**Hand-over after the customer visit: welding positioner**

The customer is a specialist maker of welding equipment who sells through dealers to pipe and flange shops. They want a floor-standing through-hole welding positioner with a chuck: it turns the work under a fixed torch, and long pipe passes right through the table. They plan 100 a year.

**Work**
- 600 kg with the table flat, 300 kg with it upright. Welders will tilt a full 600 kg sooner or later, so it must hold that at every angle. The centre of gravity lies up to 100 mm in front of the chuck's face.
- 12-inch pipe (323.9 mm outside), lying level, passes right through.
- The chuck holds round work from 30 to 380 mm outside.

**Motion**
- Endless rotation both ways, 0.01 to 2 rpm, with 450 N m out of balance.
- Tilt from flat to upright, set once per job. One person does it alone, with no more than 120 N of hand force, and it stays where it is left.
- The welder starts and stops rotation with both hands on the torch.

**Place and supply**
- Floor space 1.5 m wide by 1.4 m deep, in every position.
- Chuck face no higher than 950 mm with the table flat, for loading.
- No more than 450 kg, for the dealers' lifting gear.
- 230 V single phase, 10 A socket.
- Welding current of 300 A returns through the machine to a standard 35–50 mm² cable socket, and must not cross the bearings.
- Indoors, with spatter and grinding dust.
- Electrical equipment to EN 60204-1: an emergency stop, and no restart by itself after a stop or a mains failure.

**Service**
Dealers repair on site with hand tools. The rotation drive and the wearing parts of the current return must come out with table and chuck in place.

**Design reasoning**

**What the load does**

The worst tilt case is 600 kg with the table upright. I take its centre 363 mm ahead of the tilt axis, which is 109 mm in front of the chuck's face: 600 × 9.81 × 0.363 = 2,137 N m. Cradle, table and chuck, about 265 kg centred 130 mm ahead, add some 340. The tilt drive must hold 2,476 N m.

Rotation needs 450 N m at 2 rpm, only 94 W. The speed range of 200 to 1 is harder than the power.

**Keeping the middle open**

| Choice | Taken | Set aside, and why |
|---|---|---|
| Carrying the table | Cradle between two uprights | A pillar behind the table blocks the pipe. An arm on one side puts 865 × 9.81 × 0.45 = 3.8 kN m on one housing |
| Table bearing | Four-point slewing ring, 376 bore, 70 high | A hollow spindle in two bearings is longer. Each extra 10 mm adds 59 N m of tilt moment |
| Tilt | Handwheel, worm reducer, pinion and sector | A worm reducer straight on the trunnion must give 2,476 N m. A motor gains little on a move made once per job |
| Rotation | Stepper and worm reducer | An induction motor on the same gearing would have to run evenly at 6 rpm |

Table and chuck have a 365 mm bore, the ring 376 and the cradle 384, so 12-inch pipe has 20 mm a side.

The cradle is an octagonal box, 790 × 610 × 112 mm, with a 12 mm front plate, a 6 mm back plate and 4 mm walls.

**Room for the jaws to swing**

Fully open, the jaws sweep a radius of 522 mm. The tilt axis is 585 mm above the floor, which leaves 63. Without the 100 mm support blocks the jaws would strike the floor. During tilting the outermost jaw corner runs at radius 587, and the low cross tube's nearest corner is at 598.

The frame reaches forward because the load does: upright, it hangs 363 mm ahead of the axis, and the front blocks reach at least 687. Flat, the load stands over the axis, with at least 233 mm of support behind it.

**Tilting by hand**

A half gear with a 160-tooth pitch, of which 57 teeth are cut, meets a 12-tooth pinion, module 3: 13.3 to 1.

- Reducer, size 075, ratio 60: 2,476 / 13.33 / 0.96 = 193 N m against 200 rated.
- Hand: 193 / (60 × 0.35) / 0.099 m = 93 N, with an assumed worm efficiency of 0.35.
- Tooth force: 2,476 / 0.24 = 10.3 kN.
- Right pillow block: weight and tooth force give √((4.0 + 5.7)² + 8.4²) = 13 kN against about 17.8 static.
- Right trunnion at the boss: 13 kN × 88 mm on 55 mm diameter = 70 MPa.

The pinion is cut in one with its shaft. Its root radius is 15.5 mm, and a keyway in a 25 mm bore would reach 15.8. The sealed bearing beside it carries 11 kN × 112 / 76.5 = 16 kN.

The worm locks itself, so there is no brake. One lug on the bracket meets two blocks in the sector at 0 and 90°.

**Turning slowly and evenly**

The reducer gives 80 to 1 and the ring gear 135 / 18 = 7.5, together 600. At 2 rpm the motor runs at 1,200 rpm and gives about 2.1 N m: 2.1 × 600 × 0.5 = 630 N m at the table. The reducer sees 450 / 7.5 = 60 N m of its rated 145. The driver is set to 3.8 A to limit the stall torque.

Motor and reducer sit in the cradle's left wing and stand a little out at its back, so no cable crosses the rotating joint.

**Gripping pipe**

A scroll centres all three jaws at once, which suits pipe better than four separate jaws. Its pitch is 16 mm, so the lead angle at radius 260 is 0.6° and it stays where it is set. The noses close to an 18 mm circle and open to 434.

**Bringing 300 A back**

Three 150 A brushes bear on the back of the table and carry 300 / 3 = 100 A each; two would leave no reserve. Their pigtails run to a copper bar, and a 50 mm² cable runs from there to the socket. Insulating holders keep the current out of cradle and balls.

**Pieces at 100 a year**

| Pieces | Material | Process, and what it asks |
|---|---|---|
| Frame | S235 | Sawn tube and laser-cut plate, welded; threads cut after welding |
| Tilt bracket | S355 | Laser-cut, welded; shims bring the reducer into line |
| Cradle | S235 | Laser-cut, folded, rolled, welded; bearing seat faced afterwards |
| Trunnions | S355 | Turned, welded in |
| Tilt shaft; drive shaft | 42CrMo4 | Turned; tilt teeth hobbed and induction hardened, with run-out for the hob |
| Sector; drive pinion | C45 | Hobbed, induction hardened |
| Bearing flange | C45 | Turned, spigot and seat in one chucking |
| Table | S235 | Laser-cut ring, milled both sides |
| Chuck body; jaws | Cast iron; ductile iron | Sand cast, milled |
| Scroll | C45 | Milled, spiral hardened, ground |
| Brush holders; caps; bar | Phenolic laminate; brass; copper | Turned; turned; laser-cut |
| Control box | DC01 | Cut, louvred, folded |
| Scale, pointer, dial | Aluminium | Laser-cut |

Bought: slewing ring, reducers, stepper, driver, supplies, bearings, handwheel, brushes, switches and pedal.

**Wiring**

The box hangs 40 mm clear of the left upright. A pedal frees the welder's hands. The stop button drops a no-volt release switch and cuts the pulse board's supply; nothing runs until the switch is set and the pedal pressed again. The motor cable has a slack loop for the 90° of tilt.

**Assembly and service**

1. Weld frame, cradle and bracket. Fit ring, guard and table to the cradle.
2. Put the drive in from behind as one unit. Its plate has slots that set the gear backlash.
3. Fit brushes and sector, then hoist the cradle onto the uprights.
4. Pin and screw on the tilt drive. The pillow blocks' slots set its backlash.
5. Fit the chuck, then the box.

The drive and the brushes come out through two windows in the cradle's back.

**Check against the brief**

| Target | Verdict |
|---|---|
| 600 kg at every angle, 300 kg upright | Tilt drive not yet shown: 193 of 200 N m, or 197 if the work is also 450 N m out of balance, is too close on an estimated cradle weight and gear loss. Both are to be measured before release, and a larger reducer fitted if they leave no reserve; load test to come. **Right pillow block missed when the wheel is forced against the upright stop** |
| 12-inch pipe, level | Met, 365 mm |
| Grip 30 to 380 mm | Met, 18 to 434 |
| 0.01 to 2 rpm, endless | Top speed met by calculation; evenness at 0.01 to be tested |
| 450 N m out of balance | Drive about 630 by calculation; to be tested. **Chuck missed on smooth pipe** |
| Tilt by one person, 120 N | 93 N calculated; to be tested |
| Stays where left | Self-locking worm; to be tested |
| Hands free | Met, pedal |
| Floor 1.5 × 1.4 m | Met, 1.35 × 1.23 with jaws open |
| Chuck face 950 mm | Met, 849 at the slideways |
| 450 kg | 350 to 390 estimated; to be weighed |
| 230 V, 10 A | Met, about 3 A |
| 300 A clear of bearings | Path clear of the bearings: met. The brushes carry 100 A each of their rated 150; current sharing and heating to be tested |
| EN 60204-1 | Stop and restart circuit provided; to be tested |
| Spatter and grinding dust | Slewing ring sealed, its gear guarded. **Tilt gear missed**: sector and pinion stand open and need a guard. **Control box missed**: its 16 louvres have no filters, and the supply's fan draws dust in. It needs filters or a closed box, with its cooling worked out anew |
| Service on site | Met: with table and chuck in place, the 80 mm pinion leaves through a 114 mm hole and the brushes draw out backwards |

Weak spots:
- A 200 N pull on a chuck handle clamps about 900 N a jaw, which holds an estimated 130 N m on the largest smooth pipe, and less on smaller. Beyond that the work needs a counterweight or a dog on each side of a jaw. Nor can this grip carry a heavy pipe that hangs through the flat table: such work must rest on the jaws' steps or the chuck's face. So split collars must come with the chuck: each bolts round the pipe, rests on the jaws and has a dog on each side of one of them, as the load pulls both ways in every turn. Their bolts are to be worked out for 600 kg and 450 N m, and every pipe size needs its own.
- 90° of tilt takes 200 turns of the handwheel. That is the price of the small reducer.
- Forcing the wheel against the upright stop with 600 kg on the table puts an estimated 24 kN on the right pillow block, past its static rating. It must give way to one rated above 24 kN static, with a reserve; journal and axis height may change with it, on both sides, and the tilt bracket's back plate must make room for its longer foot.
- With the table flat, a pipe over 80 mm thick can hang only 617 mm below the chuck's face before it meets the cross tubes. To be tilted, a pipe of any size must keep its end, edge included, within 365 mm of the tilt axis, which lies 254 mm behind that face: 254 + √(365² − 162²) = 581 mm for 12-inch pipe.

The model that follows does not yet have the collars, the stronger pillow block or the dust protection of tilt gear and box. I hold back its release until all three are in and the tilt reducer's reserve is shown.

design.py (build123d, millimetres) builds the pieces and their assembly, and ends with product, the parts list, where each made piece names the folder of its shop programs. Its other words: bodies: what moves as one, the first standing still; joins: how the copies of a body hold; joints: a tree, each at 0 in the pose drawn; holds_by: the pair that keeps a setting, or hand, or load; stops: copies that meet at the end of a range; couples: gears, screws, belts and cables; cables: drawn only; order: each copy with the way it comes from, and how far; show: about six seconds of the product at work; comes_out: pulls right out; carries: the load of its use; yearly: how many are made in a year; spec: the ratings, loads, sizes and flows of such a product; drives: what moves each axis; tools: tool points with their payload; unit: two parts of one bought reducer or screw. Part 1 of 4:

FILE: design.py
"""600 kg through-hole welding positioner with a three-jaw scroll chuck."""
from functools import cache
from math import acos, asin, atan2, cos, degrees, hypot, pi, radians, sin, sqrt, tan

from build123d import *


# ---------------------------------------------------------------- standard sizes
PITCH = {3: 0.5, 4: 0.7, 5: 0.8, 6: 1, 8: 1.25, 10: 1.5, 12: 1.75, 14: 2, 27: 2}
TAP_DRILL = {3: 2.5, 4: 3.3, 5: 4.2, 6: 5, 8: 6.8, 10: 8.5, 12: 10.2, 14: 12, 27: 25}
CLEAR = {3: 3.4, 4: 4.5, 5: 5.5, 6: 6.6, 8: 9, 10: 11, 12: 13.5}
CBORE = {8: 15, 12: 20}
CAP_HEAD = {3: (5.5, 2.5), 4: (7, 3), 5: (8.5, 4), 6: (10, 5), 8: (13, 6), 10: (16, 8), 12: (18, 10), 14: (21, 12)}  # ISO 4762: head, key
PAN_HEAD = {3: (5.6, 2.4), 4: (8, 3.1)}  # ISO 7045
WASHER = {10: (10.5, 20, 2), 12: (13, 24, 2.5), 14: (15, 28, 2.5)}  # ISO 7089
TOOTHED_WASHER = {4: (4.3, 8, 0.5), 6: (6.4, 11, 0.7)}  # DIN 6798
SPRING_WASHER, CONICAL_WASHER = (8.1, 14.8, 2), (10.5, 23, 2.5)  # DIN 127 M8 and DIN 6796 M10, pressed flat
NUT = {4: (7, 3.2), 5: (8, 4.7), 8: (13, 6.8), 10: (16, 8.4)}  # ISO 4032
LOCK_NUT = (7, 5)  # ISO 10511 M4
KEY_W, KEY_H, KEY_SEAT, KEY_HUB = 8, 7, 4, 3.3  # DIN 6885 A 8 x 7
KEY_SHORT, KEY_LONG = 28, 63
DOWEL_D, DOWEL_BORE, DOWEL_SLOT = 12, 7, 2  # ISO 8752 spring pins, in drilled holes
LEAD_IN = 1
EDGE_BREAK, SHEET_BREAK = 0.4, 0.25  # milled and brushed, where a hand meets a piece too large to tumble

# ---------------------------------------------------------------- frame
BLOCK_W, BLOCK_H, BLOCK_WALL, BLOCK_R, BLOCK_LEN = 150, 100, 4, 8, 115
FOOT_W, FOOT_LEN, FOOT_T, FOOT_BOLT, FOOT_HOLE = 120, 150, 12, 22, 14
FRAME_LEN, FRAME_Y = 850, -227
RAIL_W, RAIL_H, RAIL_WALL, RAIL_LEN, RAIL_SLOPE, RAIL_X = 100, 50, 3, 690, 30, 458
TUBE_R, TUBE_WALL, VENT = 6, 3, 6
RAIL_CAP_T, RAIL_CAP_H = 3, 55
LOW_W, LOW_H, LOW_Y = 60, 40, -453
CROSS = 60
POST_W, POST_D, POST_X, POST_Y = 50, 60, 470, 70
UPRIGHT_TOP, CAP_T, SIDE_T = 536, 15, 12
SIDE_HOLE_Z, POST_HOLE = (384, 495), 14
SIDE_DOWELS = [(0, 362), (0, 505)]  # they take the tooth force off the bracket's screws
GUSSET_LEN, GUSSET_H, GUSSET_T, GUSSET_TIP, GUSSET_X = 182, 242, 8, 6, 495
TAB_W, TAB_H, TAB_T, TAB_X, TAB_HOLE_Z, TAB_HOLE = 48, 70, 6, 200, 44, 24.5  # welding socket tab
RAIL_Z = BLOCK_H + FOOT_T
RAIL_TOP = RAIL_Z + RAIL_H
POST_LEN = UPRIGHT_TOP - CAP_T - RAIL_TOP
UPRIGHT_IN, UPRIGHT_OUT, UPRIGHT_D = POST_X - POST_W / 2, POST_X + POST_W / 2 + SIDE_T, 2 * POST_Y + POST_D
LOW_LEN, CROSS_LEN = 2 * RAIL_X - RAIL_W, 2 * UPRIGHT_IN

# UCP208 pillow blocks; their slots set the backlash between sector and pinion
PILLOW_H, PILLOW_LEN, PILLOW_W, PILLOW_FOOT, PILLOW_PITCH, PILLOW_D, PILLOW_RING = 49.2, 184, 54, 18, 137, 99, 34
PILLOW_X, PILLOW_BOLT = 475, 14
INSERT_BORE, INSERT_D, INSERT_OUT, INSERT_IN, INSERT_SCREW = 40, 53, 19, 30.2, 22.2
PILLOW_RECESS, PILLOW_FLOOR, PILLOW_CAP_H = 80, 11, 15
AXIS_Z = UPRIGHT_TOP + PILLOW_H

# ---------------------------------------------------------------- cradle (z runs along the table axis from the tilt axis)
TABLE_X = -23
CRADLE_HALF, CRADLE_KNEE, CRADLE_TOP, CRADLE_SLOPE = 395, 132, 305, 35
CRADLE_FRONT, CRADLE_BACK, CRADLE_BORE = 58, -54, 384
FRONT_T, BACK_T, WALL_T, WALL_R, RIB_T = 12, 6, 4, 8, 8
CHEEK_T = {-1: 12, 1: 20}  # left, and right with the sector's threads
FRONT_ROUND, BACK_ROUND, CHEEK_HALF = 8, 4, 106
WINDOW_RIM, WINDOW_IN, WINDOW_ANGLE, WINDOW_R = 12, 200, 45, 10  # the whole rotation drive, and the brushes, come out through these
BOSS_D, BOSS_LEN, TRUNNION_D = 70, 15, 55
TRUNNION_FIT, JOURNAL_D, JOURNAL_LEN = TRUNNION_D - 0.05, INSERT_BORE - 0.02, 49
SEAT_D, SEAT_FACE, SEAT_RIM = 472, 15, 5
CRADLE_IN, CRADLE_DEPTH = CRADLE_FRONT - FRONT_T, CRADLE_FRONT - FRONT_T - CRADLE_BACK - BACK_T
CRADLE_FLAT = CRADLE_HALF - (CRADLE_TOP - CRADLE_KNEE) / tan(radians(CRADLE_SLOPE))
WALL_AT = CRADLE_HALF * sin(radians(CRADLE_SLOPE)) + CRADLE_KNEE * cos(radians(CRADLE_SLOPE))
RIB_ANGLES = [90 - CRADLE_SLOPE, 90 + CRADLE_SLOPE, 270 - CRADLE_SLOPE, 270 + CRADLE_SLOPE]
RIB_LEN = WALL_AT - 2 * WALL_T - CRADLE_BORE / 2
TRUNNION_LEN = {s: PILLOW_X - INSERT_IN - s * TABLE_X - CRADLE_HALF + CHEEK_T[s] for s in (-1, 1)}

# ---------------------------------------------------------------- gears
MODULE, PRESSURE, BACKLASH, ROOT_FILLET = 4, 20, 0.2, 0.7
PINION_TEETH, RING_TEETH, SECTOR_TEETH = 18, 135, 160
TILT_MODULE, TILT_TEETH, TILT_SHIFT = 3, 12, 0.4  # the shift keeps the tilt pinion's roots from undercut
PINION_HUB, PINION_LEN = 44, 70
PINION_W, PINION_BORE, END_WASHER_D, END_WASHER_T, END_TAP = 36, 25, 36, 5, 18

# Four-point ball slewing ring
SLEW_BORE, SLEW_BALLS, SLEW_BALL, SLEW_GAP, SLEW_PILOT, SLEW_H, SLEW_STEP = 376, 456, 20, 1, 520, 70, 10
SLEW_IN_PCD, SLEW_OUT_PCD, SLEW_SCREWS, SLEW_CBORE, SLEW_TAP = 408, 498, 12, 12, 24
SLEW_Z = CRADLE_FRONT + SEAT_FACE
SEAT_PILOT, SEAT_PLAY = SLEW_BALLS - 2 * SLEW_GAP, 0.3

# Worm reducers: centre distance, base, top, length, width, hollow shaft, its bore, spigot, output face, input face
NMRV063 = dict(centre=63, base=72, top=102, length=144, width=106, hollow=112, bore=25, spigot=80, face=110, nose=110)
NRV075 = dict(centre=75, base=86, top=119, length=172, width=112, hollow=120, bore=28, spigot=95, face=100, nose=126)
REDUCER_PCD, REDUCER_LUG, REDUCER_TAP = 95, 10, 15
TILT_HOLES = [(y, z) for y in (-60, 93) for z in (-45, 45)]
INPUT_D, INPUT_LEN = 24, 50
DRIVE_RATIO, TILT_RATIO = 80, 60  # lead angles of about 3 and 4 degrees: both worms lock themselves
MOTOR_SIZE, MOTOR_LEN, MOTOR_PITCH, MOTOR_PILOT, MOTOR_SHAFT, MOTOR_FLANGE = 86, 118, 69.6, 73, 14, 10  # NEMA 34
DRIVE_ANGLE, DRIVE_LIE, DRIVE_PINION_Z, DRIVE_COLLAR = 189, 94, 88, 32  # where the pinion stands, and where the motor points
DRIVE_R = MODULE * (RING_TEETH + PINION_TEETH) / 2
# The drive's plate is screwed in from behind; its slots set the backlash at the ring gear's high point
PLATE_T, PLATE_HALF, PLATE_TOP, PLATE_BASE, PLATE_CORNER, PLATE_R = 12, 103, 75, 62, (43, 15), 12
PLATE_SCREWS, PLATE_SLOT, PLATE_TRAVEL, DRIVE_PASSAGE = [(x, y) for x in (-88, 88) for y in (-35, 5)], 12, 3, 114
DRIVE_Z = CRADLE_IN - PLATE_T - NMRV063["width"] / 2
SHAFT_PLAY, SHAFT_SHORT = 0.02, 1

# Gear guard: two like halves, which draw out sideways from under the table
GUARD_R, GUARD_NOSE_R, GUARD_T, GUARD_H, GUARD_GAP = 284, 58, 1.5, 77, 1
GREASE_PORT, GREASE_PORT_ANGLE = 10, 90  # lets a grease gun's nozzle reach the ring gear
LUG_SIZE, LUG_T, LUG_HOLE = 26, 3, 16
LUG_ANGLES = {1: (53, 150), -1: (-69, -169)}  # of each half, from the pinion

# Weld return: each brush's pigtail runs out through its spring and its hollow cap to a stud of the bus bar
BRUSH_X, BRUSH_Y, BRUSH_D, BRUSH_LEN = 320, 120, 24.7, 60
HOLDER_D, HOLDER_FLANGE, HOLDER_FLANGE_T, HOLDER_NOSE, HOLDER_TAIL, HOLDER_PITCH, HOLDER_TAP = 38, 66, 10, 87, 30, 52, 18
CAP_THREAD, CAP_THREAD_LEN, CAP_AF, CAP_HEX, CAP_BORE, CAP_RELIEF = 27, 18, 32, 8, 18, 4
SPRING_D, SPRING_WIRE, SPRING_COILS, SPRING_FREE = 22, 1.6, 9, 80
BUS_W, BUS_T, BUS_STUD_D, BUS_STUD_LEN, BUS_STUD_Y = 42, 4, 10, 25, (46, 74, -46, -74)
CABLE_LUG_T, PIGTAIL_LUG_T, PIGTAIL_D, PIGTAIL_BEND = 4, 3, 8, 30

# ---------------------------------------------------------------- table and chuck (z from the table's face)
TABLE_D, BORE, TABLE_T, TABLE_RECESS, TABLE_EDGE, TABLE_CBORE = 750, 365, 22, 2, 1.5, 13
TABLE_LINES, LINE_DEPTH = (610, 710), 1
TABLE_TURN = -4
TABLE_Z = SLEW_Z + SLEW_H + TABLE_T - TABLE_RECESS
CHUCK_D, CHUCK_FACE, CHUCK_SKIRT = 600, 91, 50
CHUCK_EDGE = 1  # at rim, bore and counterbores; wide enough to clean up on the cast face
PAD_W, PAD_TOP, PAD_SLOPE, PAD_FILLET, PAD_APRON = 104, 101, 3, 5, 10
CHUCK_PCD, CHUCK_PAIR, CHUCK_CBORE = 400, 30, 16
NECK_D, HUB_D, SKIRT_IN, CHUCK_BACK, HUB_SHOULDER = 424, 460, 584, 73, 48.7
SLOT_W, TONGUE_GAP, TONGUE_Z, TONGUE_T, SLOT_UNDER, SLOT_FLOOR = 40, 28, 81, 8, 41, 66.5
RUNNING = 0.1
SCROLL_PLAY = 0.5  # on the diameter: the hub may be 90 K warmer than the scroll
SCROLL_D, SCROLL_Z, SCROLL_T, RIDGE_H, RIDGE_FILLET = 580, 49, 18, 5.8, 0.5
SCROLL_PITCH, RIDGE_W, RIDGE_START, RIDGE_TURNS, RIDGE_ARCS = 16, 8, 236, 3, 6
NIPPLE_R, NIPPLE_TAP, JOURNAL_NIPPLE, SPIRAL_NIPPLE, GREASE_WAY, GREASE_WAY_Z = 252, 7, 60, 180, 3, 9.5
KEEPER_D, KEEPER_T, KEEPER_PCD, KEEPER_SCREWS, KEEPER_TAP = 480, 5, 442, 6, 14
HANDLE_W, HANDLE_T, HANDLE_REACH, HANDLE_TURN = 50, 8, 420, 32
HANDLE_ROOT, HANDLE_SCREW_R, HANDLE_SCREW_Y, HANDLE_TAP = 245, 266, 13, 10
JAW_LEN, JAW_NOSE_R, JAW_Z = 305, 182, 73.2
JAW_STEPS = [(40, 134), (172, 84), (JAW_LEN, 32)]  # reach from the nose, height over the roots of the teeth
JAW_CROWN, JAW_NOSE_EDGE, JAW_TOOTH_H, JAW_TOOTH_W = 80, 4, 5.8, 7.7
JAW_TOOTH_OUT, JAW_TOOTH_IN = 235, 290  # flank radii that suit the whole spiral
SERRATION_W, SERRATION_DEPTH, SERRATION_PITCH, SERRATIONS, STEP_SERRATIONS = 2, 1, 9, 10, 5
MARK_DEPTH, DOT_PITCH, JAW_DOT_X, PAD_DOT = 1, 8, 290, (285, 36)  # one, two or three dots pair each jaw with its slideway
JAW_W = SLOT_W - RUNNING
JAW_ANGLES = (-90, 30, 150)
CHUCK_SCREWS = [a + 60 + s * CHUCK_PAIR / 2 for a in JAW_ANGLES for s in (-1, 1)]
JAW_OPEN = 35
JAW_LIMIT = CHUCK_D / 2 - JAW_NOSE_R - JAW_OPEN  # a line across the jaw meets the chuck's rim at the widest opening
JAW_SHUT = (JAW_W / 2 - JAW_NOSE_EDGE) / tan(radians(60)) - JAW_NOSE_R

# ---------------------------------------------------------------- tilt drive
SECTOR_W, SECTOR_WEB, SECTOR_RIM, SECTOR_HUB, SECTOR_FILLET, SPACER_T, SPACER_W = 30, 14, 192, 38, 5, 20, 56
SECTOR_H, SECTOR_CORNER = 464, 3  # the flat edge and its rounded corners
SECTOR_CUT, SECTOR_RUN_OUT = 57, 12  # teeth that are cut, and the radius that leads from them to the plain ends
SECTOR_SCREWS = [(x, y) for x in (15, 35) for y in (-90, 90)]
SECTOR_DOWELS, DOWEL_LEN, SECTOR_BORE = [(25, -58), (25, 58)], 50, TRUNNION_D + 1  # the pins alone locate the sector
TILT_RANGE = 90
# The stop lug stands on the bracket beside the pinion, so that a hand's force at a stop stays within bracket and sector
STOP_ANGLE, STOP_R, STOP_T, STOP_NOSE, STOP_ROOT = -25, 160, 20, 40, 60
STOP_IN, STOP_W, STOP_CORNER = 148, 30, 11  # the two blocks in the sector's recess that meet it
SCALE_IN, SCALE_OUT, SCALE_T, SCALE_END, SCALE_SCREW, SCALE_STEP, SCALE_TAP = 198, 218, 1, 6, 3.8, 2, 6
TICK_W, TICK_DEPTH = 0.15, 0.3
POINTER_Y, POINTER_W, POINTER_T, POINTER_PITCH, POINTER_TAP = 205, 30, 2, 18, 10
BRACKET_T, BRACKET_LOW, BRACKET_TOP, BRACKET_Y, BRACKET_IN, BRACKET_OUT, BRACKET_REAR = 10, 340, 552, 110, 443, 574, 290
BRACKET_RIB_LEN, BRACKET_RIB_Z = 90, 444
BRACKET_BACK_T, BEARING_PLATE_T = 15, 15
SHIM = (10.5, 20, 1)  # laminated, peeled under each foot until the reducer is in line with the bearing
BRACKET_REAR_FACE, BRACKET_RIB = BRACKET_Y + BRACKET_BACK_T, BRACKET_OUT - UPRIGHT_OUT - BRACKET_T
REDUCER_X = 519
FLANGE_D, FLANGE_T, FLANGE_SPIGOT, FLANGE_SPIGOT_LEN, FLANGE_PCD, FLANGE_LIP, FLANGE_LIP_D, FLANGE_CBORE = 124, 16, 76, 12, 98, 3, 54, 9
BEARING_BORE, BEARING_D, BEARING_W, TILT_COLLAR = 30, 62, 25, 36  # 22206-2RS, self-aligning
WHEEL_D, WHEEL_RIM, WHEEL_HUB, WHEEL_HUB_LEN, WHEEL_TURN = 250, 16, 48, 51, -37
SECTOR_X = TABLE_X + CRADLE_HALF + SPACER_T
TILT_CENTRES = TILT_MODULE * ((SECTOR_TEETH + TILT_TEETH) / 2 + TILT_SHIFT)
TILT_Y = BRACKET_REAR_FACE + SHIM[2] + NRV075["length"] / 2
TILT_ANGLE = -degrees(acos(TILT_Y / TILT_CENTRES))
TILT_Z = AXIS_Z + TILT_CENTRES * sin(radians(TILT_ANGLE))
TILT_PINION_X = SECTOR_X + (SECTOR_W - PINION_W) / 2
BEARING_X = BRACKET_IN - FLANGE_T + FLANGE_LIP
SCALE_ZERO = degrees(atan2(BRACKET_TOP + POINTER_T / 2 - AXIS_Z, POINTER_Y))
SCALE_SCREWS = [SCALE_ZERO - SCALE_SCREW, SCALE_ZERO + TILT_RANGE + SCALE_SCREW]
POINTER_LEN = BRACKET_IN + BEARING_PLATE_T - SECTOR_X - SECTOR_W - SCALE_T - 3

# ---------------------------------------------------------------- control box (x from its back, y up, z along its width)
BOX_D, BOX_H, BOX_W, BOX_TOP, BOX_Z, BOX_GAP = 160, 372, 350, 52, 189, 40
SHEET_T, SHEET_R, LIP, LIP_HOLE, LIP_SCREW_Z, PANEL_GAP = 1.5, 1.5, 26, 15, 150, 0.5
LOUVRE_L, LOUVRE_W, LOUVRE_H, LOUVRE_X, LOUVRE_Y, LOUVRE_PITCH, LOUVRES = 56, 10, 4, 81, 58, 20.5, 8
GRIP_X, GRIP_PITCH, GRIP_H, GRIP_W, GRIP_FOOT = 40, 120, 48, 20, 8
BOX_FEET = [(x, z) for x in (24, 134) for z in (-148, 148)]
HANGER_AF, HANGER_HEX, HANGER_D, HANGER_THREAD, HANGER_RELIEF, HANGER_TAP = 17, 8, 12, 14, 3, 14
PANEL_STOP, PANEL_LAMP, PANEL_SPEED, PANEL_WAY, PANEL_MAINS = -125, -60, 0, 65, 125
PANEL_HOLES = {PANEL_STOP: 22.3, PANEL_LAMP: 8.2, PANEL_SPEED: 9.3, PANEL_WAY: 12.2}
SWITCH_CUT, PANEL_SCREW_HOLE = (23, 46), 5  # for a KJD17 switch
DIAL_D, DIAL_T, DIAL_TICKS, DIAL_SWEEP = 56, 1, 11, 300
SUPPLY_AT, DRIVER_AT, AUX_AT, BOARD_AT, FILTER_AT, STRIP_AT = (222, 0), (125, -124), (290, 120), (185, 118), (35, 20), (90, 105)  # (y, z)
SADDLE_AT, SADDLE_REACH = (164, -90), 10  # a saddle ties the stop button's lead
EARTH_AT, BOND_AT = (35, 120), (35, 90)  # the cord's own earth stud, and the stud that earths all else
UNIT_THREADS = {  # the supplies' tapped holes (across, up) from their middles, and the thread
    SUPPLY_AT: ([(a, b) for a in (-25, 25) for b in (-75, 75)], 4), AUX_AT: ([(0, -19.5), (0, 19.5)], 3)}
UNIT_EARS = {  # plain holes that go on screws or studs, and the thickness there
    DRIVER_AT: ([(0, -69.5), (0, 69.5)], 4), SADDLE_AT: ([(0, 0)], 3), FILTER_AT: ([(-27, 0), (27, 0)], 1), STRIP_AT: ([(-40, 0), (40, 0)], 4)}
BOARD_W, BOARD_H, BOARD_T, BOARD_HOLE, STANDOFF_D, STANDOFF_H = 64, 80, 1.6, 3.2, 4.2, 10
BOARD_HOLES = [(a * (BOARD_W / 2 - 4.5), b * (BOARD_H / 2 - 4.5)) for a in (-1, 1) for b in (-1, 1)]
CLINCH_HOLE, STUD_D, PANEL_EARTH_AT = 5.4, 4, (200, 140)
GLAND_AT, FUSE_AT, MOTOR_SOCKET_AT, PEDAL_SOCKET_AT = (30, 35), (128, 35), (110, 240), (75, 275)
REAR_HOLES = {GLAND_AT: 16.2, FUSE_AT: 12.2, MOTOR_SOCKET_AT: 20.2, PEDAL_SOCKET_AT: 16.2}
BOX_X = -UPRIGHT_OUT - BOX_GAP
BOX_KNEE, TRAY_W = BOX_H - BOX_D + BOX_TOP, BOX_W - 2 * SHEET_T
TRAY_TOP = BOX_TOP - SHEET_T * sqrt(2)
PEDAL_W, PEDAL_LEN, PEDAL_SOLE, TREADLE_W, TREADLE_H, PEDAL_Y, PEDAL_PIVOT, PEDAL_PRESS = 80, 160, 5, 62, 60, -142, (132, 13), 4


# ================================================================ sketches and tools used by several pieces
def polar(r, angle):
    return r * cos(radians(angle)), r * sin(radians(angle))


def circle_of(pcd, count, start=0):
    return [polar(pcd / 2, start + 360 * k / count) for k in range(count)]


def half_section(points):
    """A section (r, z) to revolve about Z."""
    with BuildSketch(Plane.XZ) as section:
        with BuildLine():
            Polyline(*points, close=True)
        make_face()
    return section.sketch


def outline(points, radius=0):
    with BuildSketch() as shape:
        with BuildLine():
            Polyline(*points, close=True)
        make_face()
        if shape.face().normal_at().Z < 0:
            add(-shape.face(), mode=Mode.REPLACE)
        if radius:
            fillet(shape.vertices(), radius)
    return shape.sketch


def tube_section(w, h, wall, r=TUBE_R):
    with BuildSketch() as section:
        RectangleRounded(w, h, r)
        RectangleRounded(w - 2 * wall, h - 2 * wall, r - wall, mode=Mode.SUBTRACT)
    return section.sketch


def folded(path, t, r):
    """Edge view of a bent strip: the path is its outer face, and it turns left at each bend."""
    path = [Vector(p) for p in path]
    inward = [(b - a).normalized().rotate(Axis.Z, 90) for a, b in zip(path, path[1:])]
    mitres = [inward[0], *((a + b) / (1 + a.dot(b)) for a, b in zip(inward, inward[1:])), inward[-1]]
    inner = [p + m * t for p, m in zip(path, mitres)]
    with BuildSketch() as strip:
        with BuildLine():
            FilletPolyline(*path, radius=r + t)
            FilletPolyline(*inner, radius=r)
            Line(path[0], inner[0])
            Line(path[-1], inner[-1])
        make_face()
    return strip.sketch


def gear_outline(teeth, shift=0, module=MODULE):
    """Involute spur gear with a tooth on +X."""
    pitch = module * teeth / 2
    base, tip, root = pitch * cos(radians(PRESSURE)), pitch + (1 + shift) * module, pitch - (1.25 - shift) * module
    involute = lambda r: tan(a := acos(min(base / r, 1))) - a
    thick = module * (pi / 2 + 2 * shift * tan(radians(PRESSURE))) - BACKLASH
    half = lambda r: degrees(thick / (2 * pitch) + involute(pitch) - involute(r))
    radii = [root, pitch, tip] if root > base else [base, (base + pitch) / 2, pitch, (pitch + tip) / 2, tip]
    edges, foot = [], half(root) + degrees(ROOT_FILLET / root) * (root < base)
    for at in (360 * k / teeth for k in range(teeth)):
        for side in (-1, 1):
            flank = [polar(r, at + side * half(r)) for r in radii]
            edges += [Edge.make_three_point_arc(*flank[i:i + 3]) for i in range(0, len(flank) - 1, 2)]
            if root < base:  # the fillet that the hob leaves
                edges.append(Edge.make_tangent_arc(flank[0], polar(-1, at + side * half(base)), polar(root, at + side * foot)))
        edges.append(Edge.make_three_point_arc(*(polar(tip, at + s * half(tip)) for s in (-1, 0, 1))))
        gap = 180 / teeth - foot
        edges.append(Edge.make_three_point_arc(*(polar(root, at + 180 / teeth + s * gap) for s in (-1, 0, 1))))
    face = Face(Wire(edges))
    return face if face.normal_at().Z > 0 else -face


def mesh_turn(pinion_teeth, teeth, gear_turn, toward):
    """How far a pinion that stands in the direction "toward" is turned to mesh with the gear."""
    return toward + 180 + 180 / pinion_teeth + (toward - gear_turn) * teeth / pinion_teeth


def drill_depth(d, depth):
    return depth + 2.5 * PITCH[d]


@cache
def tapped_hole(d, depth):
    """A blind thread from z = 0 downward, with its tap drill."""
    r, bottom = TAP_DRILL[d] / 2, -drill_depth(d, depth)
    with BuildPart() as hole:
        revolve(half_section([(0, 0), (d / 2, 0), (d / 2, -depth), (r, -depth), (r, bottom), (0, bottom - r * tan(radians(20)))]), Axis.Z)
    return hole.part


def keyed_bore(d, width=KEY_W, hub=KEY_HUB):
    with BuildSketch() as bore:
        Circle(d / 2)
        Rectangle(d / 2 + hub, width, align=(Align.MIN, Align.CENTER))
    return bore.sketch


def key_seat(d, z, length):
    """The floor of a DIN 6885 seat on +X of a shaft along Z."""
    with BuildSketch(Plane.YZ.offset(d / 2 - KEY_SEAT)) as seat:
        with Locations((0, z)):
            SlotOverall(length, KEY_W, rotation=90)
    return seat.sketch


UP = (Align.CENTER, Align.CENTER, Align.MIN)
DOWN = (Align.CENTER, Align.CENTER, Align.MAX)
CORNER = (Align.MIN, Align.MIN)


# ================================================================ frame
def make_support_block():
    with BuildPart() as block:
        extrude(tube_section(BLOCK_W, BLOCK_H, BLOCK_WALL, BLOCK_R), BLOCK_LEN / 2, both=True)
        with Locations(Plane.ZX.offset(BLOCK_H / 2)):
            Hole(CLEAR[8] / 2, 2 * BLOCK_WALL)
    return block.part


def make_foot():
    with BuildPart() as foot:
        with BuildSketch():
            with Locations((0, FOOT_LEN / 2 - FOOT_BOLT)):
                RectangleRounded(FOOT_W, FOOT_LEN, 2)
            Circle(FOOT_HOLE / 2, mode=Mode.SUBTRACT)
        extrude(amount=FOOT_T)
    return foot.part


def make_base_rail():
    with BuildPart() as rail:
        extrude(tube_section(RAIL_W, RAIL_H, RAIL_WALL), RAIL_LEN / 2 + RAIL_H, both=True)
        for s in (-1, 1):
            split(bisect_by=Plane((0, 0, s * RAIL_LEN / 2), z_dir=(0, sin(radians(RAIL_SLOPE)), s * cos(radians(RAIL_SLOPE)))), keep=Keep.BOTTOM)
        with Locations(Plane.XZ.offset(RAIL_H / 2)):
            Hole(VENT / 2, 2 * RAIL_WALL)
    return rail.part


def make_rail_cap():
    with BuildPart() as cap:
        with BuildSketch():
            RectangleRounded(RAIL_W, RAIL_CAP_H, TUBE_R - 2, align=(Align.CENTER, Align.MIN))
        extrude(amount=RAIL_CAP_T)
    return cap.part


def make_low_cross_tube():
    with BuildPart() as tube:
        extrude(tube_section(LOW_W, LOW_H, TUBE_WALL), LOW_LEN / 2, both=True)
        with Locations(Plane.XZ.offset(LOW_H / 2)):
            Hole(VENT / 2, 2 * TUBE_WALL)
    return tube.part


def make_cross_tube():
    with BuildPart() as tube:
        extrude(tube_section(CROSS, CROSS, TUBE_WALL), CROSS_LEN / 2, both=True)
        with Locations(Plane.XZ.offset(CROSS / 2)):
            Hole(VENT / 2, 2 * TUBE_WALL)
    return tube.part


def make_post():
    with BuildPart() as post:
        extrude(tube_section(POST_W, POST_D, TUBE_WALL), POST_LEN)
        with Locations(Plane.YZ.offset(POST_W / 2)):  # room for the tips of the screws in the side plate
            with Locations(*[(0, z - RAIL_TOP) for z in SIDE_HOLE_Z]):
                Hole(POST_HOLE / 2, 2 * TUBE_WALL)
    return post.part


SIDE_HOLES = [(s * POST_Y, z) for z in SIDE_HOLE_Z for s in (-1, 1)]


def make_side_plate():
    with BuildPart() as plate:
        Box(UPRIGHT_D, UPRIGHT_TOP - RAIL_TOP, SIDE_T, align=(Align.CENTER, Align.MIN, Align.MIN))
        chamfer(plate.edges().filter_by(Plane.XY), SHEET_BREAK)
        for holes, d in ((SIDE_HOLES, 12), (SIDE_DOWELS, DOWEL_D)):
            with Locations(*[(y, z - RAIL_TOP) for y, z in holes]):
                Hole(d / 2)
    return plate.part


CAP_HOLES = [((PILLOW_X - POST_X), s * PILLOW_PITCH / 2) for s in (-1, 1)]


def make_cap_plate():
    with BuildPart() as cap:
        Box(POST_W, UPRIGHT_D, CAP_T, align=UP)
        with Locations(*CAP_HOLES):
            Hole(PILLOW_BOLT / 2)
    return cap.part


def make_gusset():
    with BuildPart() as gusset:
        extrude(outline([(0, 0), (0, GUSSET_H), (-GUSSET_TIP, GUSSET_H), (-GUSSET_LEN, GUSSET_TIP), (-GUSSET_LEN, 0)]), GUSSET_T)
    return gusset.part


def make_socket_tab():
    with BuildPart() as tab:
        with BuildSketch() as shape:
            Rectangle(TAB_W, TAB_H, align=(Align.CENTER, Align.MIN))
            fillet(shape.vertices().group_by(Axis.Y)[-1], TAB_W / 4)
            with Locations((0, TAB_HOLE_Z)):
                Circle(TAB_HOLE / 2, mode=Mode.SUBTRACT)
        extrude(amount=TAB_T)
    return tab.part


# ================================================================ tilt bracket and drive (plates are drawn about the pinion's height)
BRACKET_SPAN = (BRACKET_LOW - TILT_Z, BRACKET_TOP - TILT_Z)
BRACKET_SIDE_HOLES, BRACKET_DOWELS = ([(y, z - TILT_Z) for y, z in holes] for holes in (SIDE_HOLES, SIDE_DOWELS))
BRACKET_BACK_HOLES = [(z, y) for y, z in TILT_HOLES]
FLANGE_HOLES = circle_of(FLANGE_PCD, 4, 45)
POINTER_HOLES = [POINTER_Y - TILT_Y + s * POINTER_PITCH / 2 for s in (-1, 1)]


def bracket_plate(left, right):
    return outline([(left, BRACKET_SPAN[0]), (right, BRACKET_SPAN[0]), (right, BRACKET_SPAN[1]), (left, BRACKET_SPAN[1])])


def make_bracket_side():
    with BuildPart() as plate:
        extrude(bracket_plate(-UPRIGHT_D / 2, BRACKET_Y), BRACKET_T)
        for holes, d in ((BRACKET_SIDE_HOLES, CLEAR[12]), (BRACKET_DOWELS, DOWEL_D)):
            with Locations(*holes):
                Hole(d / 2)
    return plate.part


def make_bracket_back():
    with BuildPart() as plate:
        extrude(bracket_plate(BRACKET_IN - REDUCER_X, BRACKET_OUT - REDUCER_X), BRACKET_BACK_T)
        with Locations(*BRACKET_BACK_HOLES):
            Hole(10 / 2)
    return plate.part


def make_bracket_rib():
    with BuildPart() as rib:
        extrude(outline([(0, 0), (BRACKET_RIB, 0), (BRACKET_RIB, -GUSSET_TIP), (GUSSET_TIP, -BRACKET_RIB_LEN), (0, -BRACKET_RIB_LEN)]), RIB_T)
    return rib.part


def make_bearing_plate():
    with BuildPart() as plate:
        extrude(bracket_plate(BRACKET_REAR_FACE - TILT_Y, BRACKET_REAR - TILT_Y), BEARING_PLATE_T)
        Hole(FLANGE_SPIGOT / 2)
        chamfer(plate.edges().filter_by(GeomType.CIRCLE).sort_by(Axis.Z)[0], LEAD_IN / 2)
        with Locations(*FLANGE_HOLES):
            Hole(8 / 2)
        with Locations(*[Plane((x, BRACKET_SPAN[1], BEARING_PLATE_T / 2), z_dir=(0, 1, 0)) for x in POINTER_HOLES]):
            add(tapped_hole(4, POINTER_TAP), mode=Mode.SUBTRACT)
    return plate.part


def make_stop_lug():
    """Its root is welded to the bearing plate, and its nose reaches into the sector's recess, clear of the fillet."""
    reach, clear = BRACKET_IN - SECTOR_X - SECTOR_WEB - SECTOR_FILLET, BRACKET_IN - SECTOR_X - SECTOR_W - 2
    side = [(0, STOP_ROOT / 2), (clear, STOP_NOSE / 2), (reach, STOP_NOSE / 2)]
    with BuildPart() as lug:
        extrude(outline(side + [(x, -y) for x, y in reversed(side)]), STOP_T)
    return lug.part


FLANGE_END = FLANGE_T + FLANGE_SPIGOT_LEN
FLANGE_FIT, FLANGE_SEAT = FLANGE_SPIGOT - 0.05, BEARING_D - 0.02  # g6 and N7


def make_bearing_flange():
    c, spigot, seat = LEAD_IN, FLANGE_FIT / 2, FLANGE_SEAT / 2
    with BuildPart() as flange:
        revolve(half_section([
            (FLANGE_LIP_D / 2, 0), (FLANGE_D / 2 - c, 0), (FLANGE_D / 2, c), (FLANGE_D / 2, FLANGE_T), (spigot, FLANGE_T), (spigot, FLANGE_END - c),
            (spigot - c, FLANGE_END), (seat + c, FLANGE_END), (seat, FLANGE_END - c), (seat, FLANGE_LIP), (FLANGE_LIP_D / 2, FLANGE_LIP)]), Axis.Z)
        with Locations(*[Plane((x, y, 0), z_dir=(0, 0, -1)) for x, y in FLANGE_HOLES]):
            CounterBoreHole(CLEAR[8] / 2, CBORE[8] / 2, FLANGE_CBORE)
    return flange.part


# Shafts as (diameter, end), with z = 0 at the pinion's outer face; key seats as (diameter, middle, length)
TILT_HOLLOW = REDUCER_X - NRV075["hollow"] / 2 - TILT_PINION_X
TILT_SHAFT = [(TILT_COLLAR, BEARING_X - TILT_PINION_X), (BEARING_BORE + 0.01, TILT_HOLLOW - SHAFT_SHORT), (NRV075["bore"] - SHAFT_PLAY, TILT_HOLLOW + NRV075["hollow"] - SHAFT_SHORT)]
TILT_SEAT = (NRV075["bore"], TILT_HOLLOW + NRV075["hollow"] / 2, KEY_LONG)
SHAFT_SPACER = (BEARING_BORE + 0.1, TILT_COLLAR, TILT_PINION_X + TILT_HOLLOW - BEARING_X - BEARING_W)  # bore, outside, length
DRIVE_HOLLOW = DRIVE_PINION_Z + PINION_W - DRIVE_Z - NMRV063["hollow"] / 2
DRIVE_SHAFT = [(PINION_BORE - SHAFT_PLAY, PINION_LEN), (DRIVE_COLLAR, DRIVE_HOLLOW), (NMRV063["bore"] - SHAFT_PLAY, DRIVE_HOLLOW + NMRV063["hollow"] - SHAFT_SHORT)]
DRIVE_SEATS = [(PINION_BORE, PINION_LEN / 2, KEY_LONG), (NMRV063["bore"], DRIVE_HOLLOW + NMRV063["hollow"] / 2, KEY_LONG)]
PINION_D, TILT_PINION_D = MODULE * (PINION_TEETH + 2), TILT_MODULE * (TILT_TEETH + 2 + 2 * TILT_SHIFT)


def drive_shaft_profile():
    """(r, z), with a lead-in at both ends and on the collar."""
    (first, a), (collar, b), (last, end) = ((d / 2, z) for d, z in DRIVE_SHAFT)
    c = LEAD_IN
    return [(first - c, SHAFT_SHORT), (first, SHAFT_SHORT + c), (first, a), (collar - c / 2, a), (collar, a + c / 2), (collar, b), (last, b), (last, end - c), (last - c, end)]


def make_drive_shaft():
    end = DRIVE_SHAFT[-1][1]
    with BuildPart() as shaft:
        revolve(half_section([(0, SHAFT_SHORT), *drive_shaft_profile(), (0, end)]), Axis.Z)
        for seat in DRIVE_SEATS:
            extrude(key_seat(*seat), 2 * KEY_SEAT, mode=Mode.SUBTRACT)
        with Locations(Plane((0, 0, end)), Plane((0, 0, SHAFT_SHORT), z_dir=(0, 0, -1))):
            add(tapped_hole(8, END_TAP), mode=Mode.SUBTRACT)
    return shaft.part


def pinion_teeth(d, shape):
    c, tip = LEAD_IN, d / 2
    with BuildPart() as teeth:
        extrude(shape, PINION_W)
        for z, s in ((0, 1), (PINION_W, -1)):
            revolve(half_section([(tip - c, z), (tip + c, z), (tip + c, z + 2 * s * c)]), Axis.Z, mode=Mode.SUBTRACT)
    return teeth.part


def tilt_shaft_profile():
    """(r, z) from the teeth on, with a lead-in on the bearing's seat and at the end."""
    (collar, a), (seat, b), (last, end) = ((d / 2, z) for d, z in TILT_SHAFT)
    c = LEAD_IN
    return [(collar, PINION_W), (collar, a), (seat, a), (seat, b - c / 2), (seat - c / 2, b), (last, b), (last, end - c), (last - c, end)]


def make_tilt_shaft():
    """In one with its pinion: a key under these teeth would not bear a hand's full force on the wheel."""
    shoulder, end, teeth = TILT_SHAFT[0][1], TILT_SHAFT[-1][1], gear_outline(TILT_TEETH, TILT_SHIFT, TILT_MODULE)
    with BuildPart() as shaft:
        add(pinion_teeth(TILT_PINION_D, teeth))
        revolve(half_section([(0, PINION_W), *tilt_shaft_profile(), (0, end)]), Axis.Z)
        with BuildSketch(Plane.XY.offset(PINION_W)):  # the hob runs out through the collar, and clears the bearing's seat
            Circle(TILT_COLLAR / 2 + LEAD_IN)
            add(teeth, mode=Mode.SUBTRACT)
        extrude(amount=shoulder - PINION_W, mode=Mode.SUBTRACT)
        extrude(key_seat(*TILT_SEAT), 2 * KEY_SEAT, mode=Mode.SUBTRACT)
        with Locations((0, 0, end)):
            add(tapped_hole(8, END_TAP), mode=Mode.SUBTRACT)
    return shaft.part


def make_shaft_spacer():
    bore, outside, length = SHAFT_SPACER
    with BuildPart() as spacer:
        Cylinder(outside / 2, length, align=UP)
        Hole(bore / 2)
    return spacer.part


def make_pinion():
    c, bore, hub = LEAD_IN / 2, PINION_BORE / 2, PINION_HUB / 2
    with BuildPart() as pinion:
        add(pinion_teeth(PINION_D, gear_outline(PINION_TEETH)))
        revolve(half_section([(0, PINION_W), (hub, PINION_W), (hub, PINION_LEN - LEAD_IN), (hub - LEAD_IN, PINION_LEN), (0, PINION_LEN)]), Axis.Z)
        for z, s in ((0, 1), (PINION_LEN, -1)):
            revolve(half_section([(bore + c, z), (bore - c, z), (bore - c, z + 2 * s * c)]), Axis.Z, mode=Mode.SUBTRACT)
        extrude(keyed_bore(PINION_BORE), PINION_LEN, mode=Mode.SUBTRACT)
    return pinion.part


def make_end_washer():
    with BuildPart() as washer:
        Cylinder(END_WASHER_D / 2, END_WASHER_T, align=UP)
        Hole(CLEAR[8] / 2)
    return washer.part


SECTOR_D = TILT_MODULE * (SECTOR_TEETH + 2)
SCALE_HOLES = [polar((SCALE_IN + SCALE_OUT) / 2, a) for a in SCALE_SCREWS]


def sector_recess():
    """Two blocks stand in from the rim: they meet the stop lug at the ends of the tilt."""
    with BuildSketch() as recess:
        Circle(SECTOR_RIM)
        with Locations(*[Rot(0, 0, STOP_ANGLE + tilt) * Pos(STOP_IN, s * (STOP_NOSE + STOP_W) / 2) for tilt, s in ((0, -1), (TILT_RANGE, 1))]):
            Rectangle(SECTOR_RIM, STOP_W, align=(Align.MIN, Align.CENTER), mode=Mode.SUBTRACT)
        fillet([v for v in recess.vertices() if abs(v.Y) > 1], STOP_CORNER)
        Circle(SECTOR_HUB, mode=Mode.SUBTRACT)
    return recess.sketch


def sector_outline(disc):
    """Half of the disc, with plain ends that run out in the first and the last tooth gap."""
    start = 360 * (SECTOR_CUT / 2 + 1) / SECTOR_TEETH
    with BuildSketch() as half:
        add(disc)
        with BuildLine(mode=Mode.PRIVATE):
            ends = CenterArc((0, 0), SECTOR_H / 2 + SECTOR_RUN_OUT, start, 360 - 2 * start)
        SlotArc(ends, 2 * SECTOR_RUN_OUT, mode=Mode.SUBTRACT)
        split(bisect_by=Plane.YZ)
        fillet(half.vertices().group_by(Axis.X)[0], SECTOR_CORNER)
    return half.sketch


def make_sector():
    with BuildPart() as recess:
        extrude(Pos(0, 0, SECTOR_WEB) * sector_recess(), SECTOR_W, dir=(0, 0, 1))
        fillet(recess.edges().group_by(Axis.Z)[0], SECTOR_FILLET)
    with BuildPart() as sector:
        extrude(sector_outline(gear_outline(SECTOR_TEETH, module=TILT_MODULE)), SECTOR_W)
        add(recess.part, mode=Mode.SUBTRACT)
        Hole(SECTOR_BORE / 2)
        for holes, d in ((SECTOR_SCREWS, CLEAR[12]), (SECTOR_DOWELS, DOWEL_D)):
            with Locations(*holes):
                Hole(d / 2)
        with Locations(*[(x, y, SECTOR_W) for x, y in SCALE_HOLES]):
            add(tapped_hole(3, SCALE_TAP), mode=Mode.SUBTRACT)
    return sector.part


def make_sector_spacer():
    with BuildPart() as spacer:
        with BuildSketch():
            RectangleRounded(SPACER_W, 2 * CHEEK_HALF, 3, align=(Align.MIN, Align.CENTER))
            Circle(BOSS_D / 2 + 5, mode=Mode.SUBTRACT)
        extrude(amount=SPACER_T)
        for holes, d in ((SECTOR_SCREWS, CLEAR[12]), (SECTOR_DOWELS, DOWEL_D)):
            with Locations(*holes):
                Hole(d / 2)
    return spacer.part


SCALE_TICKS = [(polar(SCALE_IN + 2, SCALE_ZERO + a), polar(SCALE_OUT - (2 if a % 10 == 0 else 8), SCALE_ZERO + a)) for a in range(0, TILT_RANGE + 1, SCALE_STEP)]
DIAL_MARKS = [tuple(polar(r, 90 + DIAL_SWEEP * (k / (DIAL_TICKS - 1) - 0.5)) for r in (DIAL_D / 2 - 10, DIAL_D / 2 - 3)) for k in range(DIAL_TICKS)]


def engraving(lines, top):
    with BuildSketch(Plane.XY.offset(top)) as marks:
        for a, b in lines:
            with Locations(Location(((a[0] + b[0]) / 2, (a[1] + b[1]) / 2), degrees(atan2(b[1] - a[1], b[0] - a[0])))):
                Rectangle(hypot(b[0] - a[0], b[1] - a[1]), TICK_W)
    return marks.sketch


def make_tilt_scale():
    start, sweep = SCALE_ZERO - SCALE_END, TILT_RANGE + 2 * SCALE_END
    with BuildPart() as scale_:
        with BuildSketch():
            with BuildLine():
                inner, outer = (CenterArc((0, 0), r, start, sweep) for r in (SCALE_IN, SCALE_OUT))
                Line(inner @ 0, outer @ 0)
                Line(inner @ 1, outer @ 1)
            make_face()
            with Locations(*SCALE_HOLES):
                Circle(CLEAR[3] / 2, mode=Mode.SUBTRACT)
        extrude(amount=SCALE_T, dir=(0, 0, 1))
        chamfer(scale_.faces().sort_by(Axis.Z)[-1].outer_wire().edges(), SHEET_BREAK)
        extrude(engraving(SCALE_TICKS, SCALE_T), -TICK_DEPTH, mode=Mode.SUBTRACT)
    return scale_.part


def make_pointer():
    back, half = BEARING_PLATE_T / 2, POINTER_W / 2
    with BuildPart() as pointer:
        extrude(outline([(back, -half), (back, half), (-back, half), (back - POINTER_LEN, 1.5), (back - POINTER_LEN, -1.5), (-back, -half)], 1), POINTER_T)
        with Locations(*[(0, s * POINTER_PITCH / 2) for s in (-1, 1)]):
            Hole(CLEAR[4] / 2)
    return pointer.part


# ================================================================ cradle
CRADLE_CORNERS = [(CRADLE_HALF, CRADLE_KNEE), (CRADLE_FLAT, CRADLE_TOP), (-CRADLE_FLAT, CRADLE_TOP), (-CRADLE_HALF, CRADLE_KNEE)]
WALL_PATH = [(CRADLE_HALF, CHEEK_HALF), *CRADLE_CORNERS, (-CRADLE_HALF, CHEEK_HALF)]
DRIVE_AT = polar(DRIVE_R, DRIVE_ANGLE)
DRIVE_HOLES = [tuple(Vector(x, -y).rotate(Axis.Z, DRIVE_LIE) + DRIVE_AT)[:2] for x, y in PLATE_SCREWS]
REDUCER_HOLES = circle_of(REDUCER_PCD, 4, 45)
BRUSHES = [(BRUSH_X, s * BRUSH_Y) for s in (1, 0, -1)]
HOLDER_HOLES = [(x, y + s * HOLDER_PITCH / 2) for x, y in BRUSHES for s in (-1, 1)]
GUARD_ANGLE = degrees(acos((GUARD_R - GUARD_NOSE_R) / DRIVE_R))
GUARD_LUGS = [Rot(0, 0, DRIVE_ANGLE) * at for s, angles in LUG_ANGLES.items() for at in (
    Pos(DRIVE_R, 0) * Rot(0, 0, s * GUARD_ANGLE) * Pos(GUARD_NOSE_R + GUARD_T, s * LUG_SIZE), *(Rot(0, 0, a) * Pos(GUARD_R + GUARD_T, 0) for a in angles))]
GUARD_HOLES = [tuple((at * Pos(LUG_HOLE, 0)).position)[:2] for at in GUARD_LUGS]
SEAT_HOLES = circle_of(SLEW_IN_PCD, SLEW_SCREWS, 15)


def cradle_outline():
    return outline(CRADLE_CORNERS + [(-x, -y) for x, y in CRADLE_CORNERS], WALL_R + WALL_T)

def make_cradle_front():
    with BuildPart() as plate:
        extrude(cradle_outline(), FRONT_T)
        fillet(plate.edges().group_by(Axis.Z)[-1], FRONT_ROUND)
        for holes, d in (([(0, 0)], CRADLE_BORE), ([DRIVE_AT], DRIVE_PASSAGE), (DRIVE_HOLES, 10), (SEAT_HOLES, 12), (BRUSHES, HOLDER_D + 1), (HOLDER_HOLES, 5), (GUARD_HOLES, 6)):
            with Locations(*holes):
                Hole(d / 2)
    return plate.part


def make_drive_plate():
    """The reducer's spigot enters from above, and its motor points to +X."""
    side = [(PLATE_HALF - PLATE_CORNER[0], -PLATE_BASE), (PLATE_HALF, PLATE_CORNER[1] - PLATE_BASE), (PLATE_HALF, PLATE_TOP)]
    with BuildPart() as plate:
        with BuildSketch():
            add(outline(side + [(-x, y) for x, y in reversed(side)], PLATE_R))
            with Locations(*PLATE_SCREWS):
                SlotCenterToCenter(PLATE_TRAVEL, PLATE_SLOT, rotation=90, mode=Mode.SUBTRACT)
        extrude(amount=PLATE_T)
        with Locations((0, 0, PLATE_T)):
            CounterSinkHole(NMRV063["spigot"] / 2, (NMRV063["spigot"] + LEAD_IN) / 2, counter_sink_angle=90)
        with Locations(*REDUCER_HOLES):
            Hole(CLEAR[8] / 2)
    return plate.part


def cradle_window(side):
    edge = side * (CRADLE_HALF - CHEEK_T[side])
    with BuildSketch() as window:
        offset(cradle_outline(), -WINDOW_RIM - 0.5, kind=Kind.INTERSECTION)
        add(outline([(0, 0), *((edge, s * edge * tan(radians(WINDOW_ANGLE))) for s in (-1, 1))]), mode=Mode.INTERSECT)
        Circle(WINDOW_IN, mode=Mode.SUBTRACT)
        fillet(window.vertices(), WINDOW_R)
    return window.sketch


def make_cradle_back():
    with BuildPart() as plate:
        extrude(cradle_outline(), BACK_T)
        fillet(plate.edges().group_by(Axis.Z)[0], BACK_ROUND)
        Hole(CRADLE_BORE / 2)
        for side in (-1, 1):
            extrude(cradle_window(side), BACK_T, dir=(0, 0, 1), mode=Mode.SUBTRACT)
        outer, inner = (face.inner_wires().edges() for face in plate.faces().filter_by(Plane.XY).sort_by(Axis.Z))
        chamfer(outer + [e for e in inner if not e.is_closed], EDGE_BREAK)  # the bore's inner edge lies in the sleeve's seam
    return plate.part


def make_cradle_wall():
    with BuildPart() as wall:
        extrude(folded(WALL_PATH, WALL_T, WALL_R), CRADLE_DEPTH, dir=(0, 0, 1))
    return wall.part


def make_bore_sleeve():
    with BuildPart() as sleeve:
        Cylinder(CRADLE_BORE / 2 + WALL_T, CRADLE_DEPTH, align=UP)
        Hole(CRADLE_BORE / 2)
    return sleeve.part


def make_cradle_rib():
    with BuildPart() as rib:
        with BuildSketch() as shape:
            Rectangle(RIB_LEN, CRADLE_DEPTH, align=CORNER)
            chamfer(shape.vertices(), 10)  # clears the seams in the corners
        extrude(amount=RIB_T)
    return rib.part


def cheek_outline():
    return outline([(-CRADLE_IN, -CHEEK_HALF), (CRADLE_DEPTH - CRADLE_IN, -CHEEK_HALF), (CRADLE_DEPTH - CRADLE_IN, CHEEK_HALF), (-CRADLE_IN, CHEEK_HALF)])


def make_left_cheek():
    with BuildPart() as cheek:
        extrude(cheek_outline(), CHEEK_T[-1])
        Hole(TRUNNION_D / 2)
    return cheek.part


def make_right_cheek():
    with BuildPart() as cheek:
        extrude(cheek_outline(), CHEEK_T[1])
        Hole(TRUNNION_D / 2)
        with Locations(*SECTOR_SCREWS):
            Hole(12 / 2)
        with Locations(*SECTOR_DOWELS):
            Hole(DOWEL_D / 2)
    return cheek.part


BOSS_EDGE = 2


def make_trunnion_boss():
    with BuildPart() as boss:
        Cylinder(BOSS_D / 2, BOSS_LEN, align=UP)
        fillet(boss.edges().sort_by(Axis.Z)[-1], BOSS_EDGE)
        Hole(TRUNNION_D / 2)
    return boss.part


def trunnion_profile(side):
    r, j, end = TRUNNION_FIT / 2, JOURNAL_D / 2, TRUNNION_LEN[side]
    return [(r - 4, 0), (r, 4), (r, end - LEAD_IN), (r - LEAD_IN, end), (j, end), (j, end + JOURNAL_LEN - LEAD_IN), (j - LEAD_IN, end + JOURNAL_LEN)]


def trunnion(side):
    profile = trunnion_profile(side)
    with BuildPart() as pin:
        revolve(half_section([(0, 0), *profile, (0, profile[-1][1])]), Axis.Z)
    return pin.part


def make_left_trunnion():
    return trunnion(-1)


def make_right_trunnion():
    return trunnion(1)


def make_bearing_seat():
    c, pilot, top = LEAD_IN / 2, SEAT_PILOT / 2, SEAT_FACE + SEAT_RIM
    with BuildPart() as seat:
        revolve(half_section([(CRADLE_BORE / 2, 0), (SEAT_D / 2, 0), (SEAT_D / 2, top), (pilot + c, top), (pilot, top - c), (pilot, SEAT_FACE), (CRADLE_BORE / 2, SEAT_FACE)]), Axis.Z)
        with Locations(*SEAT_HOLES):
            Hole(12 / 2)
    return seat.part


def guard_outline(grow):
    big = [polar(GUARD_R + grow, a) for a in (GUARD_ANGLE, 180, -GUARD_ANGLE)]
    nose = [Vector(DRIVE_R, 0) + polar(GUARD_NOSE_R + grow, a) for a in (-GUARD_ANGLE, 0, GUARD_ANGLE)]
    with BuildSketch() as shape:
        with BuildLine():
            ThreePointArc(*big)
            Line(big[2], nose[0])
            ThreePointArc(*nose)
            Line(nose[2], big[0])
        make_face()
    return shape.sketch


def make_gear_guard():
    with BuildPart() as guard:
        extrude(guard_outline(GUARD_T), GUARD_H, dir=(0, 0, 1))
        extrude(guard_outline(0), GUARD_H, dir=(0, 0, 1), mode=Mode.SUBTRACT)
        split(bisect_by=Plane.ZX.offset(GUARD_GAP / 2))
        with Locations(Plane((*polar(GUARD_R + GUARD_T, GREASE_PORT_ANGLE), GUARD_H / 2), z_dir=(*polar(1, GREASE_PORT_ANGLE), 0))):
            Hole(GREASE_PORT / 2, 2 * GUARD_T)
    return guard.part


def make_guard_lug():
    with BuildPart() as lug:
        with BuildSketch() as shape:
            Rectangle(LUG_SIZE, LUG_SIZE, align=(Align.MIN, Align.CENTER))
            fillet(shape.vertices().group_by(Axis.X)[-1], LUG_SIZE / 4)
            with Locations((LUG_HOLE, 0)):
                Circle(CLEAR[6] / 2, mode=Mode.SUBTRACT)
        extrude(amount=LUG_T)
    return lug.part


HOLDER_PROFILE = [(HOLDER_D / 2 - LEAD_IN, -HOLDER_TAIL), (HOLDER_D / 2, LEAD_IN - HOLDER_TAIL), (HOLDER_D / 2, -HOLDER_FLANGE_T), (HOLDER_FLANGE / 2, -HOLDER_FLANGE_T),
                  (HOLDER_FLANGE / 2, 0), (HOLDER_D / 2, 0), (HOLDER_D / 2, HOLDER_NOSE - LEAD_IN), (HOLDER_D / 2 - LEAD_IN, HOLDER_NOSE)]


def make_brush_holder():
    bore = TAP_DRILL[CAP_THREAD] / 2
    with BuildPart() as holder:
        revolve(half_section([*HOLDER_PROFILE, (bore, HOLDER_NOSE), (bore, HOLDER_TAP - HOLDER_TAIL), (CAP_THREAD / 2, HOLDER_TAP - HOLDER_TAIL), (CAP_THREAD / 2, -HOLDER_TAIL)]), Axis.Z)
        with Locations(*[(0, s * HOLDER_PITCH / 2) for s in (-1, 1)]):
            Hole(CLEAR[5] / 2)
    return holder.part


def threaded_end(d, length, relief):
    """(r, z) from a shoulder at z = 0 to the chamfered tip of a thread."""
    root, c = d / 2 - 0.75 * PITCH[d], 0.8 * PITCH[d]
    return [(root, 0), (root, relief), (d / 2, relief), (d / 2, length - c), (d / 2 - c, length), (0, length)]


def make_brush_cap():
    """A hollow screw: it seats the spring, holds the bus bar, and turns freely round the pigtail, whose lug passes its bore."""
    with BuildPart() as cap:
        with BuildSketch():
            RegularPolygon(CAP_AF / 2, 6, major_radius=False)
        extrude(amount=-CAP_HEX)
        revolve(half_section([(0, 0), *threaded_end(CAP_THREAD, CAP_THREAD_LEN, CAP_RELIEF)]), Axis.Z)
        with Locations(Plane((0, 0, -CAP_HEX), z_dir=(0, 0, -1))):
            CounterSinkHole(CAP_BORE / 2, CAP_BORE / 2 + LEAD_IN, counter_sink_angle=90)
    return cap.part


CAP_Z = CRADLE_IN - HOLDER_TAIL - BUS_T
SPRING_LEN = TABLE_Z - TABLE_T - BRUSH_LEN - CAP_Z - CAP_THREAD_LEN


def make_brush_spring():
    with BuildPart() as spring:
        Cylinder(SPRING_D / 2, SPRING_LEN, align=UP)
        Hole(SPRING_D / 2 - SPRING_WIRE)
    return spring.part


def make_bus_bar():
    with BuildPart() as bar:
        with BuildSketch():
            SlotCenterToCenter(2 * BRUSH_Y, BUS_W, rotation=90)
            with Locations((0, -BRUSH_Y), (0, 0), (0, BRUSH_Y)):
                Circle(CAP_THREAD / 2 + 0.5, mode=Mode.SUBTRACT)
        extrude(amount=BUS_T)
        with Locations(*[(0, y) for y in BUS_STUD_Y]):
            Hole(BUS_STUD_D / 2)
    return bar.part


# ================================================================ table and chuck
TABLE_HOLES = circle_of(SLEW_OUT_PCD, SLEW_SCREWS, 15)
CHUCK_HOLES = [polar(CHUCK_PCD / 2, a) for a in CHUCK_SCREWS]
KEEPER_HOLES = circle_of(KEEPER_PCD, KEEPER_SCREWS)
NECK_FIT, HUB_FIT = NECK_D - RUNNING, HUB_D - SCROLL_PLAY
PAD_DOTS = [tuple(Vector(PAD_DOT[0] - DOT_PITCH * k, PAD_DOT[1]).rotate(Axis.Z, a))[:2] for number, a in enumerate(JAW_ANGLES) for k in range(number + 1)]


def make_table():
    r, e, c, back = TABLE_D / 2, TABLE_EDGE, LEAD_IN / 2, TABLE_RECESS - TABLE_T
    lines = [p for d in reversed(TABLE_LINES) for p in ((d / 2 + LINE_DEPTH, 0), (d / 2, -LINE_DEPTH), (d / 2 - LINE_DEPTH, 0))]
    with BuildPart() as table:
        revolve(half_section([
            (BORE / 2, back), (SLEW_PILOT / 2, back), (SLEW_PILOT / 2, c - TABLE_T), (SLEW_PILOT / 2 + c, -TABLE_T), (r - e, -TABLE_T), (r, e - TABLE_T), (r, -e), (r - e, 0),
            *lines, (NECK_D / 2 + c, 0), (NECK_D / 2, -c), (NECK_D / 2, -TABLE_RECESS), (BORE / 2, -TABLE_RECESS)]), Axis.Z)
        with Locations(*TABLE_HOLES):
            CounterBoreHole(CLEAR[12] / 2, CBORE[12] / 2, TABLE_CBORE)
        with Locations(*CHUCK_HOLES):
            Hole(12 / 2)
    return table.part


def slideway_section(top):
    """Across a raised slideway, with the cast fillet at its foot."""
    half, foot = PAD_W / 2, PAD_W / 2 + PAD_SLOPE
    flank = lambda z: foot - PAD_SLOPE * (z - CHUCK_FACE) / (PAD_TOP - CHUCK_FACE)
    side = [(foot + PAD_APRON, CHUCK_FACE - 5), (foot + PAD_APRON, CHUCK_FACE), (foot, CHUCK_FACE), (flank(top), top)]
    with BuildSketch(Plane.YZ) as section:
        add(outline(side + [(-y, z) for y, z in reversed(side)]))
        fillet([v for v in section.vertices() if abs(abs(v.X) - foot) < 0.01], PAD_FILLET)
    return section.sketch


def guide_section():
    e, top = EDGE_BREAK, TONGUE_Z + TONGUE_T
    side = [(SLOT_UNDER / 2, SLOT_FLOOR), (SLOT_UNDER / 2, TONGUE_Z), (TONGUE_GAP / 2, TONGUE_Z), (TONGUE_GAP / 2, top - e), (TONGUE_GAP / 2 + e, top),
            (SLOT_W / 2, top), (SLOT_W / 2, PAD_TOP - e), (SLOT_W / 2 + 2 * e, PAD_TOP + e)]
    return Plane.YZ * outline(side + [(-y, z) for y, z in reversed(side)])
